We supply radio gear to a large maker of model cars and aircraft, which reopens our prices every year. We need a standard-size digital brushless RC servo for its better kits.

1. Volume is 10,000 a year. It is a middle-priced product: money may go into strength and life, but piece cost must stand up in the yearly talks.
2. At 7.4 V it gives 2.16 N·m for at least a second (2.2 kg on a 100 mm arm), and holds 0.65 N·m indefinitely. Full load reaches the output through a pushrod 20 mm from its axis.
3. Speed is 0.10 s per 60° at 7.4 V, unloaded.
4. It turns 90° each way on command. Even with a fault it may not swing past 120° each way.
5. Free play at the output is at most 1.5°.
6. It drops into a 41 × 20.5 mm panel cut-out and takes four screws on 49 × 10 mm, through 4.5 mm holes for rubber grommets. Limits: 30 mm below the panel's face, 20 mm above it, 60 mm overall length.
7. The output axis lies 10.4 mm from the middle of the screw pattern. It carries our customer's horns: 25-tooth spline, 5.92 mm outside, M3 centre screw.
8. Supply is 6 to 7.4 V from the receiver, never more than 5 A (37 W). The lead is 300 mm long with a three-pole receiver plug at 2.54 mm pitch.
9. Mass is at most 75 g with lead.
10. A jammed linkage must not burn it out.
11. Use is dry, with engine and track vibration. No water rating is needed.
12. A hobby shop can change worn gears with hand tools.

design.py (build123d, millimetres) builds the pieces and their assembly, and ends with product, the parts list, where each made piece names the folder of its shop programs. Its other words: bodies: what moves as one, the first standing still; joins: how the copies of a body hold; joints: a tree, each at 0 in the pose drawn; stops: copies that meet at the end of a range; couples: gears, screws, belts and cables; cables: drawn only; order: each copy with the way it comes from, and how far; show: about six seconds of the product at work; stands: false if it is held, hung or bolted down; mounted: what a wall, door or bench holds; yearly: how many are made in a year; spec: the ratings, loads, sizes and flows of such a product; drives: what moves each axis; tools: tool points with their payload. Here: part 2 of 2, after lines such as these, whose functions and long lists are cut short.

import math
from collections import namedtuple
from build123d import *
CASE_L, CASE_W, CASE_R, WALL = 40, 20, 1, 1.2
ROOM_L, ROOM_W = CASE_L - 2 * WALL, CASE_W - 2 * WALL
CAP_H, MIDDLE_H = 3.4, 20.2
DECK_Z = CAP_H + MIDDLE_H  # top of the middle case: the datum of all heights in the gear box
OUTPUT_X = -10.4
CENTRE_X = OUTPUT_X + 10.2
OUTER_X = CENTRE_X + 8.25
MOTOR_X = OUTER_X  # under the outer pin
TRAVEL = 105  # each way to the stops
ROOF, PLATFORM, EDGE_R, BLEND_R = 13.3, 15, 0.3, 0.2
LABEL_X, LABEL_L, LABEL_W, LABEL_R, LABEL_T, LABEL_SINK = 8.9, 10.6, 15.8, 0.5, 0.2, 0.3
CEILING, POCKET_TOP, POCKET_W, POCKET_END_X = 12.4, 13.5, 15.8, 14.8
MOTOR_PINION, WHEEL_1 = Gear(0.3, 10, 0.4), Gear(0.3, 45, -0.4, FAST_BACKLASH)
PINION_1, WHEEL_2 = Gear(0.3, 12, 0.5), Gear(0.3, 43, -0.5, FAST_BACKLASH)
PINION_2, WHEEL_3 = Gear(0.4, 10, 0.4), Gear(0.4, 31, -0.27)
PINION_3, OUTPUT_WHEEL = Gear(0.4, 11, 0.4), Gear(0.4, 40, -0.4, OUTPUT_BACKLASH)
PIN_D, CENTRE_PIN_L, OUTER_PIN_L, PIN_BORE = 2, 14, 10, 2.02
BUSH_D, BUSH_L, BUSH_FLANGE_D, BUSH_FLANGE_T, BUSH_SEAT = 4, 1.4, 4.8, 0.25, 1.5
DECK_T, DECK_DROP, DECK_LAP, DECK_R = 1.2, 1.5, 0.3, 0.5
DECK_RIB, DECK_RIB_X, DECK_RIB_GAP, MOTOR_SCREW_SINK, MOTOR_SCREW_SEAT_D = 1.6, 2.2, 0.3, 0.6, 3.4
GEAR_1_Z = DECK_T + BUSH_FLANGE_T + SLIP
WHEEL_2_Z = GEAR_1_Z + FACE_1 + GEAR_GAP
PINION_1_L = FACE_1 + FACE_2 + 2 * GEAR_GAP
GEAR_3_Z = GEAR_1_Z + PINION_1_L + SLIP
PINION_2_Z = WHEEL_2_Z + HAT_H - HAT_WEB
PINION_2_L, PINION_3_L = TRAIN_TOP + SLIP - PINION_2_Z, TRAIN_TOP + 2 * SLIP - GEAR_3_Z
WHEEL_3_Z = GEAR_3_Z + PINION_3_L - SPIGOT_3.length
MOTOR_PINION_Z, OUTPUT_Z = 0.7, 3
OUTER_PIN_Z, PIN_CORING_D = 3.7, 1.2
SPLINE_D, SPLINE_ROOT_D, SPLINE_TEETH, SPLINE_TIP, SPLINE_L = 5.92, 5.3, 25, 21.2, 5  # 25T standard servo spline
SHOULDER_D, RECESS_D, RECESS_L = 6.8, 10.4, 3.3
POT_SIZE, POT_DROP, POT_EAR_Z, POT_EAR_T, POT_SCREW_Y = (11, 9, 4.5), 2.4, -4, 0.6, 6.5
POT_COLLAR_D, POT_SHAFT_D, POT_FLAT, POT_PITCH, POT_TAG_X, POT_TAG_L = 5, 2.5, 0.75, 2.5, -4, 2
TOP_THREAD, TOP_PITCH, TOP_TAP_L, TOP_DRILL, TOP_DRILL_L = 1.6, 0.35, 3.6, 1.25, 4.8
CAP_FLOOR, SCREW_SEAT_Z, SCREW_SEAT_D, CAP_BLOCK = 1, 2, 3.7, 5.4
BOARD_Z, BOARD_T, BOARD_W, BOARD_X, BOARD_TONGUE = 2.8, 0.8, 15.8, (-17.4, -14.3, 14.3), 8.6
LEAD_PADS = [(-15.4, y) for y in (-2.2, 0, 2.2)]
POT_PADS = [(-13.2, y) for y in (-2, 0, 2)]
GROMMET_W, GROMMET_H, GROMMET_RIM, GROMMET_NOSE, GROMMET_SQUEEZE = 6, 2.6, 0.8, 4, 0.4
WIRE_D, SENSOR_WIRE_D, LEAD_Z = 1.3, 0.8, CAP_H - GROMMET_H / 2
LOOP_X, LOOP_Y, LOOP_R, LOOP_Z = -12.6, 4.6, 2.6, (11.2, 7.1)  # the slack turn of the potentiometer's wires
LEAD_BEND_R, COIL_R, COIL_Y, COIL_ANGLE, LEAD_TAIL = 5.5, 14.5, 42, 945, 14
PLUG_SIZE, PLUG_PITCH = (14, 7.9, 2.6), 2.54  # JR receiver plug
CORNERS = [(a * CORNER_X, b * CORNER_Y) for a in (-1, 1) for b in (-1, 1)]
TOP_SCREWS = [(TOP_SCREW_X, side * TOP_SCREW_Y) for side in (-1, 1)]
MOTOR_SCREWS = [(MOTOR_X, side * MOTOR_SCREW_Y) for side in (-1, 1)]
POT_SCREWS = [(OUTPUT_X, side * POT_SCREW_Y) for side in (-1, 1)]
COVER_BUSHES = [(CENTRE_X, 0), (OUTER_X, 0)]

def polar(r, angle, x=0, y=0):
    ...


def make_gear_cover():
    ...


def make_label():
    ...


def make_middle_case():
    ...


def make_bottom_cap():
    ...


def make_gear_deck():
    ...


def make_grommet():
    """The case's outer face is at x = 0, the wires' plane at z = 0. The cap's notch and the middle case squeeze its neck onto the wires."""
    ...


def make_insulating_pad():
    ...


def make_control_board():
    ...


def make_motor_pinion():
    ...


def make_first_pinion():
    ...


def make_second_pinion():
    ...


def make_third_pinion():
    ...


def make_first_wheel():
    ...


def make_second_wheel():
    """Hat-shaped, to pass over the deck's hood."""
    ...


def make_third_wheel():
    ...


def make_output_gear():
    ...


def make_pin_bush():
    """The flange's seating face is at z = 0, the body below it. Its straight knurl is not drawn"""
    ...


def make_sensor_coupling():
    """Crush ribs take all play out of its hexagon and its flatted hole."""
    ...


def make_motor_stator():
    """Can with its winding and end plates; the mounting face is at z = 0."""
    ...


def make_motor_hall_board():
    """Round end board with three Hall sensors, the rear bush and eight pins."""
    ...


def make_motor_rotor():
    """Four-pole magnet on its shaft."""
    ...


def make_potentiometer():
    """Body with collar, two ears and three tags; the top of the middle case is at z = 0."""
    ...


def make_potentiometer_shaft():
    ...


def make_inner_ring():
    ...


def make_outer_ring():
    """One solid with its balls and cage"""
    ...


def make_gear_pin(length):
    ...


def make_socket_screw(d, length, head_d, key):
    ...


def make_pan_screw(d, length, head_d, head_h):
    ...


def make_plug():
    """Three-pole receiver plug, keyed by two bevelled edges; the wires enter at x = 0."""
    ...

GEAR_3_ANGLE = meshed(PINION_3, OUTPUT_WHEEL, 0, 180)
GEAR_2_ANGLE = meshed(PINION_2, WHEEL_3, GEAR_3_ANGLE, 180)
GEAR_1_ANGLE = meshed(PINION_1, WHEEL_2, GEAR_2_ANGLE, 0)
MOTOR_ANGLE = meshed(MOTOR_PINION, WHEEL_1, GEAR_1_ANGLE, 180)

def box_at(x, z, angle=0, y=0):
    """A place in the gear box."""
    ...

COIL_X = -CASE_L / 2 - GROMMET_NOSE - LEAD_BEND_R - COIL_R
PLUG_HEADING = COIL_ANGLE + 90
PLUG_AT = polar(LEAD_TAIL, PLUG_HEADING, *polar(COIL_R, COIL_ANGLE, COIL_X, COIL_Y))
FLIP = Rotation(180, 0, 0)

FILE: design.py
def lead_wire(k):
    """One wire of the lead, k = -1, 0 or 1: from its pad under the board through the grommet, round the coil and into the plug."""
    side, nose, low = k * WIRE_D, -CASE_L / 2 - GROMMET_NOSE, PLUG_SIZE[2] / 2
    way = [([*LEAD_PADS[k + 1], BOARD_Z - WIRE_D / 2], [-1, -0.2 * k, 0]),
           ([-ROOM_L / 2, side, LEAD_Z], [-1, 0, 0]),
           ([nose, side, LEAD_Z], [-1, 0, 0]),
           ([nose - LEAD_BEND_R + side, LEAD_BEND_R, LEAD_Z], [0, 1, 0])]
    for angle in range(0, COIL_ANGLE + 1, 45):
        height = LEAD_Z + (low - LEAD_Z) * angle / COIL_ANGLE
        way.append(([*polar(COIL_R + side, angle, COIL_X, COIL_Y), height], [*polar(1, angle + 90), 0]))
    way.append(([*polar(k * PLUG_PITCH, COIL_ANGLE, *PLUG_AT), low], [*polar(1, PLUG_HEADING), 0]))
    return [["case", at, heading] for at, heading in way]


def sensor_wire(k):
    """One wire from a tag of the potentiometer to its pad: 40 long, in a slack turn, so that it is soldered with the board held outside the case."""
    top, low = (z + k * (SENSOR_WIRE_D + 0.1) for z in LOOP_Z)
    way = [([OUTPUT_X + POT_TAG_X, k * POT_PITCH, DECK_Z - POT_DROP - POT_SIZE[2] - POT_TAG_L], [0, 0, -1])]
    for share, (y, angle) in enumerate(((LOOP_Y, 180), (LOOP_Y, 90), (LOOP_Y, 0), (-LOOP_Y, 0), (-LOOP_Y, -90), (-LOOP_Y, -180))):
        way.append(([*polar(LOOP_R, angle, LOOP_X, y), top + (low - top) * share / 5], [*polar(1, angle - 90), 0]))
    way.append(([*POT_PADS[k + 1], BOARD_Z + BOARD_T], [0, 0, -1]))
    return [["case", at, heading] for at, heading in way]


if __name__ == "__main__":
    bush, inner_ring, outer_ring = make_pin_bush(), make_inner_ring(), make_outer_ring()
    case_screw, top_screw = make_pan_screw(2, 28, 3.5, 1.3), make_socket_screw(1.6, 16, 3, 1.5)
    motor_screw, sensor_screw = make_pan_screw(1.6, 4, 3.2, 1.3), make_pan_screw(1.7, 4, 3, 0.9)
    assembly = Compound(children=[
        Location((0, 0, CAP_H)) * make_middle_case(),  # Middle case-1
        box_at(0, 0) * make_gear_cover(),  # Gear cover-1
        Location((0, 0, 0)) * make_bottom_cap(),  # Bottom cap-1
        box_at(0, 0) * make_gear_deck(),  # Gear deck-1
        box_at(LABEL_X, PLATFORM - LABEL_SINK) * make_label(),  # Label-1
        box_at(OUTPUT_X, OUTPUT_Z) * make_output_gear(),  # Output gear-1
        box_at(OUTPUT_X, OUTPUT_Z + RECESS_L) * make_sensor_coupling(),  # Sensor coupling-1
        *[box_at(OUTPUT_X, z) * inner_ring for z in (CEILING, OUTPUT_Z)],  # Bearing inner ring
        *[box_at(OUTPUT_X, z) * outer_ring for z in (CEILING, OUTPUT_Z)],  # Bearing outer ring
        box_at(CENTRE_X, GEAR_3_Z, GEAR_3_ANGLE) * make_third_pinion(),  # Third pinion-1
        box_at(CENTRE_X, WHEEL_3_Z, GEAR_3_ANGLE) * make_third_wheel(),  # Third wheel-1
        box_at(OUTER_X, PINION_2_Z, GEAR_2_ANGLE) * make_second_pinion(),  # Second pinion-1
        box_at(OUTER_X, WHEEL_2_Z, GEAR_2_ANGLE) * make_second_wheel(),  # Second wheel-1
        box_at(CENTRE_X, GEAR_1_Z, GEAR_1_ANGLE) * make_first_pinion(),  # First pinion-1
        box_at(CENTRE_X, GEAR_1_Z, GEAR_1_ANGLE) * make_first_wheel(),  # First wheel-1
        box_at(MOTOR_X, MOTOR_PINION_Z, MOTOR_ANGLE) * make_motor_pinion(),  # Motor pinion-1
        box_at(CENTRE_X, DECK_T - BUSH_SEAT) * make_gear_pin(CENTRE_PIN_L),  # Centre pin-1
        box_at(OUTER_X, OUTER_PIN_Z) * make_gear_pin(OUTER_PIN_L),  # Outer pin-1
        box_at(CENTRE_X, DECK_T) * bush,  # Pin bush-1
        *[box_at(x, CEILING) * FLIP * bush for x, _ in COVER_BUSHES],  # Pin bush
        box_at(MOTOR_X, -DECK_DROP) * make_motor_stator(),  # Motor stator-1
        box_at(MOTOR_X, -DECK_DROP) * make_motor_hall_board(),  # Motor Hall board-1
        box_at(MOTOR_X, -DECK_DROP) * make_motor_rotor(),  # Motor rotor-1
        box_at(OUTPUT_X, 0) * make_potentiometer(),  # Potentiometer-1
        box_at(OUTPUT_X, 0) * make_potentiometer_shaft(),  # Potentiometer shaft-1
        Location((0, 0, BOARD_Z)) * make_control_board(),  # Control board-1
        Location((0, 0, CAP_FLOOR)) * make_insulating_pad(),  # Insulating pad-1
        Location((-CASE_L / 2, 0, LEAD_Z)) * make_grommet(),  # Grommet-1
        Location((*PLUG_AT, 0), (0, 0, PLUG_HEADING)) * make_plug(),  # Plug-1
        *[box_at(x, ROOF, y=y) * top_screw for x, y in TOP_SCREWS],  # Top screw
        *[Location((x, y, SCREW_SEAT_Z)) * FLIP * case_screw for x, y in CORNERS],  # Case screw
        *[box_at(x, DECK_T - MOTOR_SCREW_SINK, y=y) * motor_screw for x, y in MOTOR_SCREWS],  # Motor screw
        *[box_at(x, POT_EAR_Z - POT_EAR_T, y=y) * FLIP * sensor_screw for x, y in POT_SCREWS],  # Sensor screw
    ])

NYLON, CASE_STEEL, ALLOY_STEEL, BRASS = "PA6-GF30", "case-hardening steel 16MnCr5", "alloy steel 42CrMo4", "brass C360"
MOTOR = "brushless servo motor 17 x 18, 7.4 V, 5.2 A and 20 mN m at stall, 18200 rpm, 3 Hall sensors"
POT = "servo potentiometer 5k linear, 220 deg, flatted shaft"
BALL_BEARING = "ball bearing MR126 open 6 x 12 x 3"
UP, DOWN = [0, 0, 1], [0, 0, -1]


def hinge(name, x, z, **more):
    return {"name": name, "type": "hinge", "on": "case", "moves": name, "at": [x, 0, DECK_Z + z], "axis": UP, **more}


def put(*copies, way=UP, travel=25):
    return {"put": list(copies), "from": way, "travel": travel}


def forming_thread(d, pitch, length):
    return [{"male": True, "d": d, "pitch": -pitch, "from": [0, 0, 0], "to": [0, 0, -length]}]


product = {
    "name": "Digital brushless RC servo",
    "yearly": 10000,
    "pieces": {
        "Gear cover": {"folder": "gear_cover", "material": NYLON, "finish": "#2b2b2e plastic"},
        "Middle case": {"folder": "middle_case", "material": "aluminium 6063-T6", "finish": "#1478d2 anodised aluminium",
                        "threads": [{"male": False, "d": TOP_THREAD, "pitch": TOP_PITCH, "from": [x, y, MIDDLE_H], "to": [x, y, MIDDLE_H - TOP_TAP_L]} for x, y in TOP_SCREWS]},
        "Bottom cap": {"folder": "bottom_cap", "material": NYLON, "finish": "#2b2b2e plastic"},
        "Gear deck": {"folder": "gear_deck", "material": NYLON, "finish": "#2b2b2e plastic"},
        "Label": {"folder": "label", "material": "PET", "finish": "#141414 plastic"},
        "Output gear": {"folder": "output_gear", "material": CASE_STEEL, "finish": "nickel"},
        "Third pinion": {"folder": "third_pinion", "material": CASE_STEEL, "finish": "steel"},
        "Third wheel": {"folder": "third_wheel", "material": CASE_STEEL, "finish": "steel"},
        "Second pinion": {"folder": "second_pinion", "material": CASE_STEEL, "finish": "steel"},
        "Second wheel": {"folder": "second_wheel", "material": ALLOY_STEEL, "finish": "steel"},
        "First pinion": {"folder": "first_pinion", "material": CASE_STEEL, "finish": "steel"},
        "First wheel": {"folder": "first_wheel", "material": ALLOY_STEEL, "finish": "steel"},
        "Motor pinion": {"folder": "motor_pinion", "material": BRASS, "finish": "brass"},
        "Pin bush": {"folder": "pin_bush", "material": BRASS, "finish": "brass"},
        "Sensor coupling": {"folder": "sensor_coupling", "material": "acetal (POM)", "finish": "white plastic"},
        "Control board": {"folder": "control_board", "material": "FR4", "finish": "green plastic"},
        "Insulating pad": {"folder": "insulating_pad", "material": "foam", "finish": "dark grey foam"},
        "Grommet": {"folder": "grommet", "material": "rubber NBR", "finish": "black rubber"},
        "Motor stator": {"bought": MOTOR, "finish": "steel", "material": "steel", "grams": 14.5,
                         "threads": [{"male": False, "d": 1.6, "pitch": 0.35, "from": [0, y, 0], "to": [0, y, -2.4]} for _, y in MOTOR_SCREWS]},
        "Motor Hall board": {"bought": MOTOR, "finish": "green plastic", "material": "FR4", "grams": 0.5},
        "Motor rotor": {"bought": MOTOR, "finish": "nickel", "material": "steel", "grams": 6},
        "Potentiometer": {"bought": POT, "finish": "black plastic", "material": "PBT-GF30", "grams": 1.2},
        "Potentiometer shaft": {"bought": POT, "finish": "steel", "material": "steel", "grams": 0.5},
        "Bearing inner ring": {"bought": BALL_BEARING, "finish": "steel", "material": "bearing steel 100Cr6", "grams": 0.4},
        "Bearing outer ring": {"bought": BALL_BEARING, "finish": "steel", "material": "bearing steel 100Cr6", "grams": 0.85},
        # both pins stand between blind seats, and are ordered ground to length
        "Centre pin": {"bought": "hardened dowel pin 2 m6 x 14, steel, ISO 8734, length 0/-0.1", "finish": "steel", "material": "bearing steel 100Cr6", "grams": 0.34},
        "Outer pin": {"bought": "hardened dowel pin 2 m6 x 10, steel, ISO 8734, length 0/-0.1", "finish": "steel", "material": "bearing steel 100Cr6", "grams": 0.25},
        # top screws and motor screws go in with threadlocker
        "Top screw": {"bought": "ISO4762 M1.6x16", "finish": "blackened steel"},
        "Motor screw": {"bought": "ISO7045 M1.6x4"},
        "Case screw": {"bought": "thread-forming pan head screw 2 x 28 for plastics", "finish": "blackened steel", "material": "steel", "grams": 0.7,
                       "threads": forming_thread(2, 0.6, 28)},
        "Sensor screw": {"bought": "thread-forming pan head screw 1.7 x 4 for plastics", "finish": "zinc steel", "material": "steel", "grams": 0.1,
                         "threads": forming_thread(1.7, 0.55, 4)},
        "Plug": {"bought": "JR receiver plug, 3 poles at 2.54, gold contacts, 5 A peak, on a 300 mm 22 AWG lead", "finish": "black plastic", "material": "PA6", "grams": 0.5},
    },
    "bodies": {
        "case": ["Middle case-1"],
        "output": ["Output gear-1", "Sensor coupling-1", "Potentiometer shaft-1", "Bearing inner ring-1", "Bearing outer ring-2"],
        "gear 3": ["Third pinion-1", "Third wheel-1"],
        "gear 2": ["Second pinion-1", "Second wheel-1"],
        "gear 1": ["First pinion-1", "First wheel-1"],
        "rotor": ["Motor rotor-1", "Motor pinion-1"],
    },
    "joins": [
        ["First pinion-1", "First wheel-1", "press"],
        ["Second pinion-1", "Second wheel-1", "press"],
        ["Third pinion-1", "Third wheel-1", "press"],
        ["Motor pinion-1", "Motor rotor-1", "press"],
        ["Sensor coupling-1", "Output gear-1", "press"],
        ["Potentiometer shaft-1", "Sensor coupling-1", "press"],
        # the fixed ring of each bearing is pressed onto crush ribs; the turning ring is a sliding fit on the output gear
        ["Bearing outer ring-1", "Gear cover-1", "press"],
        ["Bearing inner ring-2", "Gear deck-1", "press"],
        ["Pin bush-1", "Gear deck-1", "press"],
        ["Pin bush-2", "Gear cover-1", "press"],
        ["Pin bush-3", "Gear cover-1", "press"],
        ["Outer pin-1", "Gear deck-1", "press"],
        ["Control board-1", "Motor Hall board-1", "solder"],
        ["Insulating pad-1", "Bottom cap-1", "glue"],
        ["Label-1", "Gear cover-1", "glue"],
    ],
    "joints": [
        # the range is that between the stops; the controller commands 90 each way
        hinge("output", OUTPUT_X, CEILING, range=[-TRAVEL, TRAVEL]),
        hinge("gear 3", CENTRE_X, GEAR_3_Z + PINION_3_L / 2),
        hinge("gear 2", OUTER_X, PINION_2_Z + PINION_2_L / 2),
        hinge("gear 1", CENTRE_X, GEAR_1_Z + PINION_1_L / 2),
        hinge("rotor", MOTOR_X, -DECK_DROP),
    ],
    "stops": [{"joint": "output", "at": end, "between": ["Output gear-1", "Gear cover-1"]} for end in (-TRAVEL, TRAVEL)],
    "couples": [
        {"follows": "gear 3", "drive": "output", "ratio": -OUTPUT_WHEEL.teeth / PINION_3.teeth, "between": ["Third pinion-1", "Output gear-1"]},
        {"follows": "gear 2", "drive": "gear 3", "ratio": -WHEEL_3.teeth / PINION_2.teeth, "between": ["Second pinion-1", "Third wheel-1"]},
        {"follows": "gear 1", "drive": "gear 2", "ratio": -WHEEL_2.teeth / PINION_1.teeth, "between": ["First pinion-1", "Second wheel-1"]},
        {"follows": "rotor", "drive": "gear 1", "ratio": -WHEEL_1.teeth / MOTOR_PINION.teeth, "between": ["Motor pinion-1", "First wheel-1"]},
    ],
    "drives": [{"joint": "output", "by": ["Motor stator-1", "Motor rotor-1"], "rated": 0.65, "peak": 2.16, "speed": 600, "brake": False}],
    "tools": [{"on": "Output gear-1", "at": [OUTPUT_X, 0, DECK_Z + SPLINE_TIP], "payload_kg": 2.2}],
    # Rail VBAT: 6 to 7.4 V from the receiver, 5 A at stall, by the red and brown wires of the lead to J1.
    # Rail 3V3: 30 mA from the regulator U2, for the controller U1, the Hall sensors and the potentiometer.
    # Motor: half bridges Q1 to Q6 with the gate drivers U3 to U5, by its three phase pins. Hall sensors: three inputs of U1, by five more pins at J2.
    # Potentiometer: an analogue input of U1, by three wires. Command pulse: a timer input of U1, by the orange wire.
    # Protection: U1 holds the current through the shunt R17 to 5 A, a limit that is set against an ammeter at the final test.
    # After 2 s without a Hall step it falls back to 1.6 A, and further as the thermistor RT1 beside a phase pin warms.
    # Under 4.8 V at the divider R12, R13, its analogue watchdog turns Q4 to Q6 off at once: from 4.35 V down, the gate drivers turn Q1 to Q3 on.
    # There is no brake, stop button or fan: cutting the supply stops the servo.
    "cables": [
        *[{"d": WIRE_D, "finish": f"{colour} plastic", "through": lead_wire(k)} for k, colour in ((-1, "#5a3420"), (0, "#c8201c"), (1, "#f08018"))],
        *[{"d": SENSOR_WIRE_D, "finish": f"{colour} plastic", "through": sensor_wire(k)} for k, colour in ((-1, "black"), (0, "white"), (1, "red"))],
    ],
    "order": [
        # the reamed bores of the three compound gears are lapped to a plug gauge once their wheels are on
        {"group": "gear 1", "steps": [put("First wheel-1"), put("First pinion-1")]},
        {"group": "gear 2", "steps": [put("Second wheel-1"), put("Second pinion-1")]},
        {"group": "gear 3", "steps": [put("Third pinion-1"), put("Third wheel-1")]},
        {"group": "output", "steps": [put("Output gear-1"), put("Sensor coupling-1", way=DOWN)]},
        {"group": "motor", "steps": [put("Motor stator-1", "Motor Hall board-1", "Motor rotor-1"), put("Motor pinion-1")]},
        # each bearing is pressed in by its tight ring, so that no force passes through the balls
        {"group": "deck", "steps": [
            put("Gear deck-1"), put("Pin bush-1"), put("Outer pin-1"), put("Bearing inner ring-2", "Bearing outer ring-2"),
            put("@gear 1", way=[0, -1, 0]), put("Centre pin-1"),
            put("@motor", way=DOWN), put("Motor screw-1", "Motor screw-2"),
            put("Potentiometer-1", "Potentiometer shaft-1", way=DOWN), put("Sensor screw-1", "Sensor screw-2", way=DOWN)]},
        {"group": "cover", "steps": [put("Gear cover-1"), put("Pin bush-2", "Pin bush-3", way=DOWN), put("Bearing inner ring-1", "Bearing outer ring-1", way=DOWN)]},
        {"group": "cap", "steps": [put("Bottom cap-1"), put("Insulating pad-1")]},
        put("Middle case-1"),
        put("@deck"),
        put("@output"), put("@gear 2"), put("@gear 3"),
        # teeth and pins are greased before the cover goes on; the grease is not drawn
        put("@cover"), put("Top screw-1", "Top screw-2"),
        # the lead, threaded through the grommet, and the potentiometer's wires are soldered to the board outside the case; all go in together
        put("Grommet-1", way=DOWN), put("Control board-1", way=DOWN), put("Plug-1"),
        put("@cap", way=DOWN),
        put("Case screw-1", "Case screw-2", "Case screw-3", "Case screw-4", way=DOWN, travel=35),
        put("Label-1"),
    ],
    "show": [
        {"move": {"output": 90}, "seconds": 1.2},
        {"move": {"output": -90}, "seconds": 2},
        {"move": {"output": 45}, "seconds": 1.2},
        {"move": {"output": -30}, "seconds": 0.8},
        {"move": {"output": 0}, "seconds": 0.8},
    ],
    "stands": False,
    "mounted": ["Gear cover-1"],
    "spec": {
        # 4 g of the 68 are the lead's wires
        "size": [None, None, DECK_Z + SPLINE_TIP], "grams": 68, "volts": 7.4, "watts": 37,
        "mates": [["Output gear-1", "M3"]],
        "loads": [{"joint": "output", "newton_metres": 2.16}],
    },
}
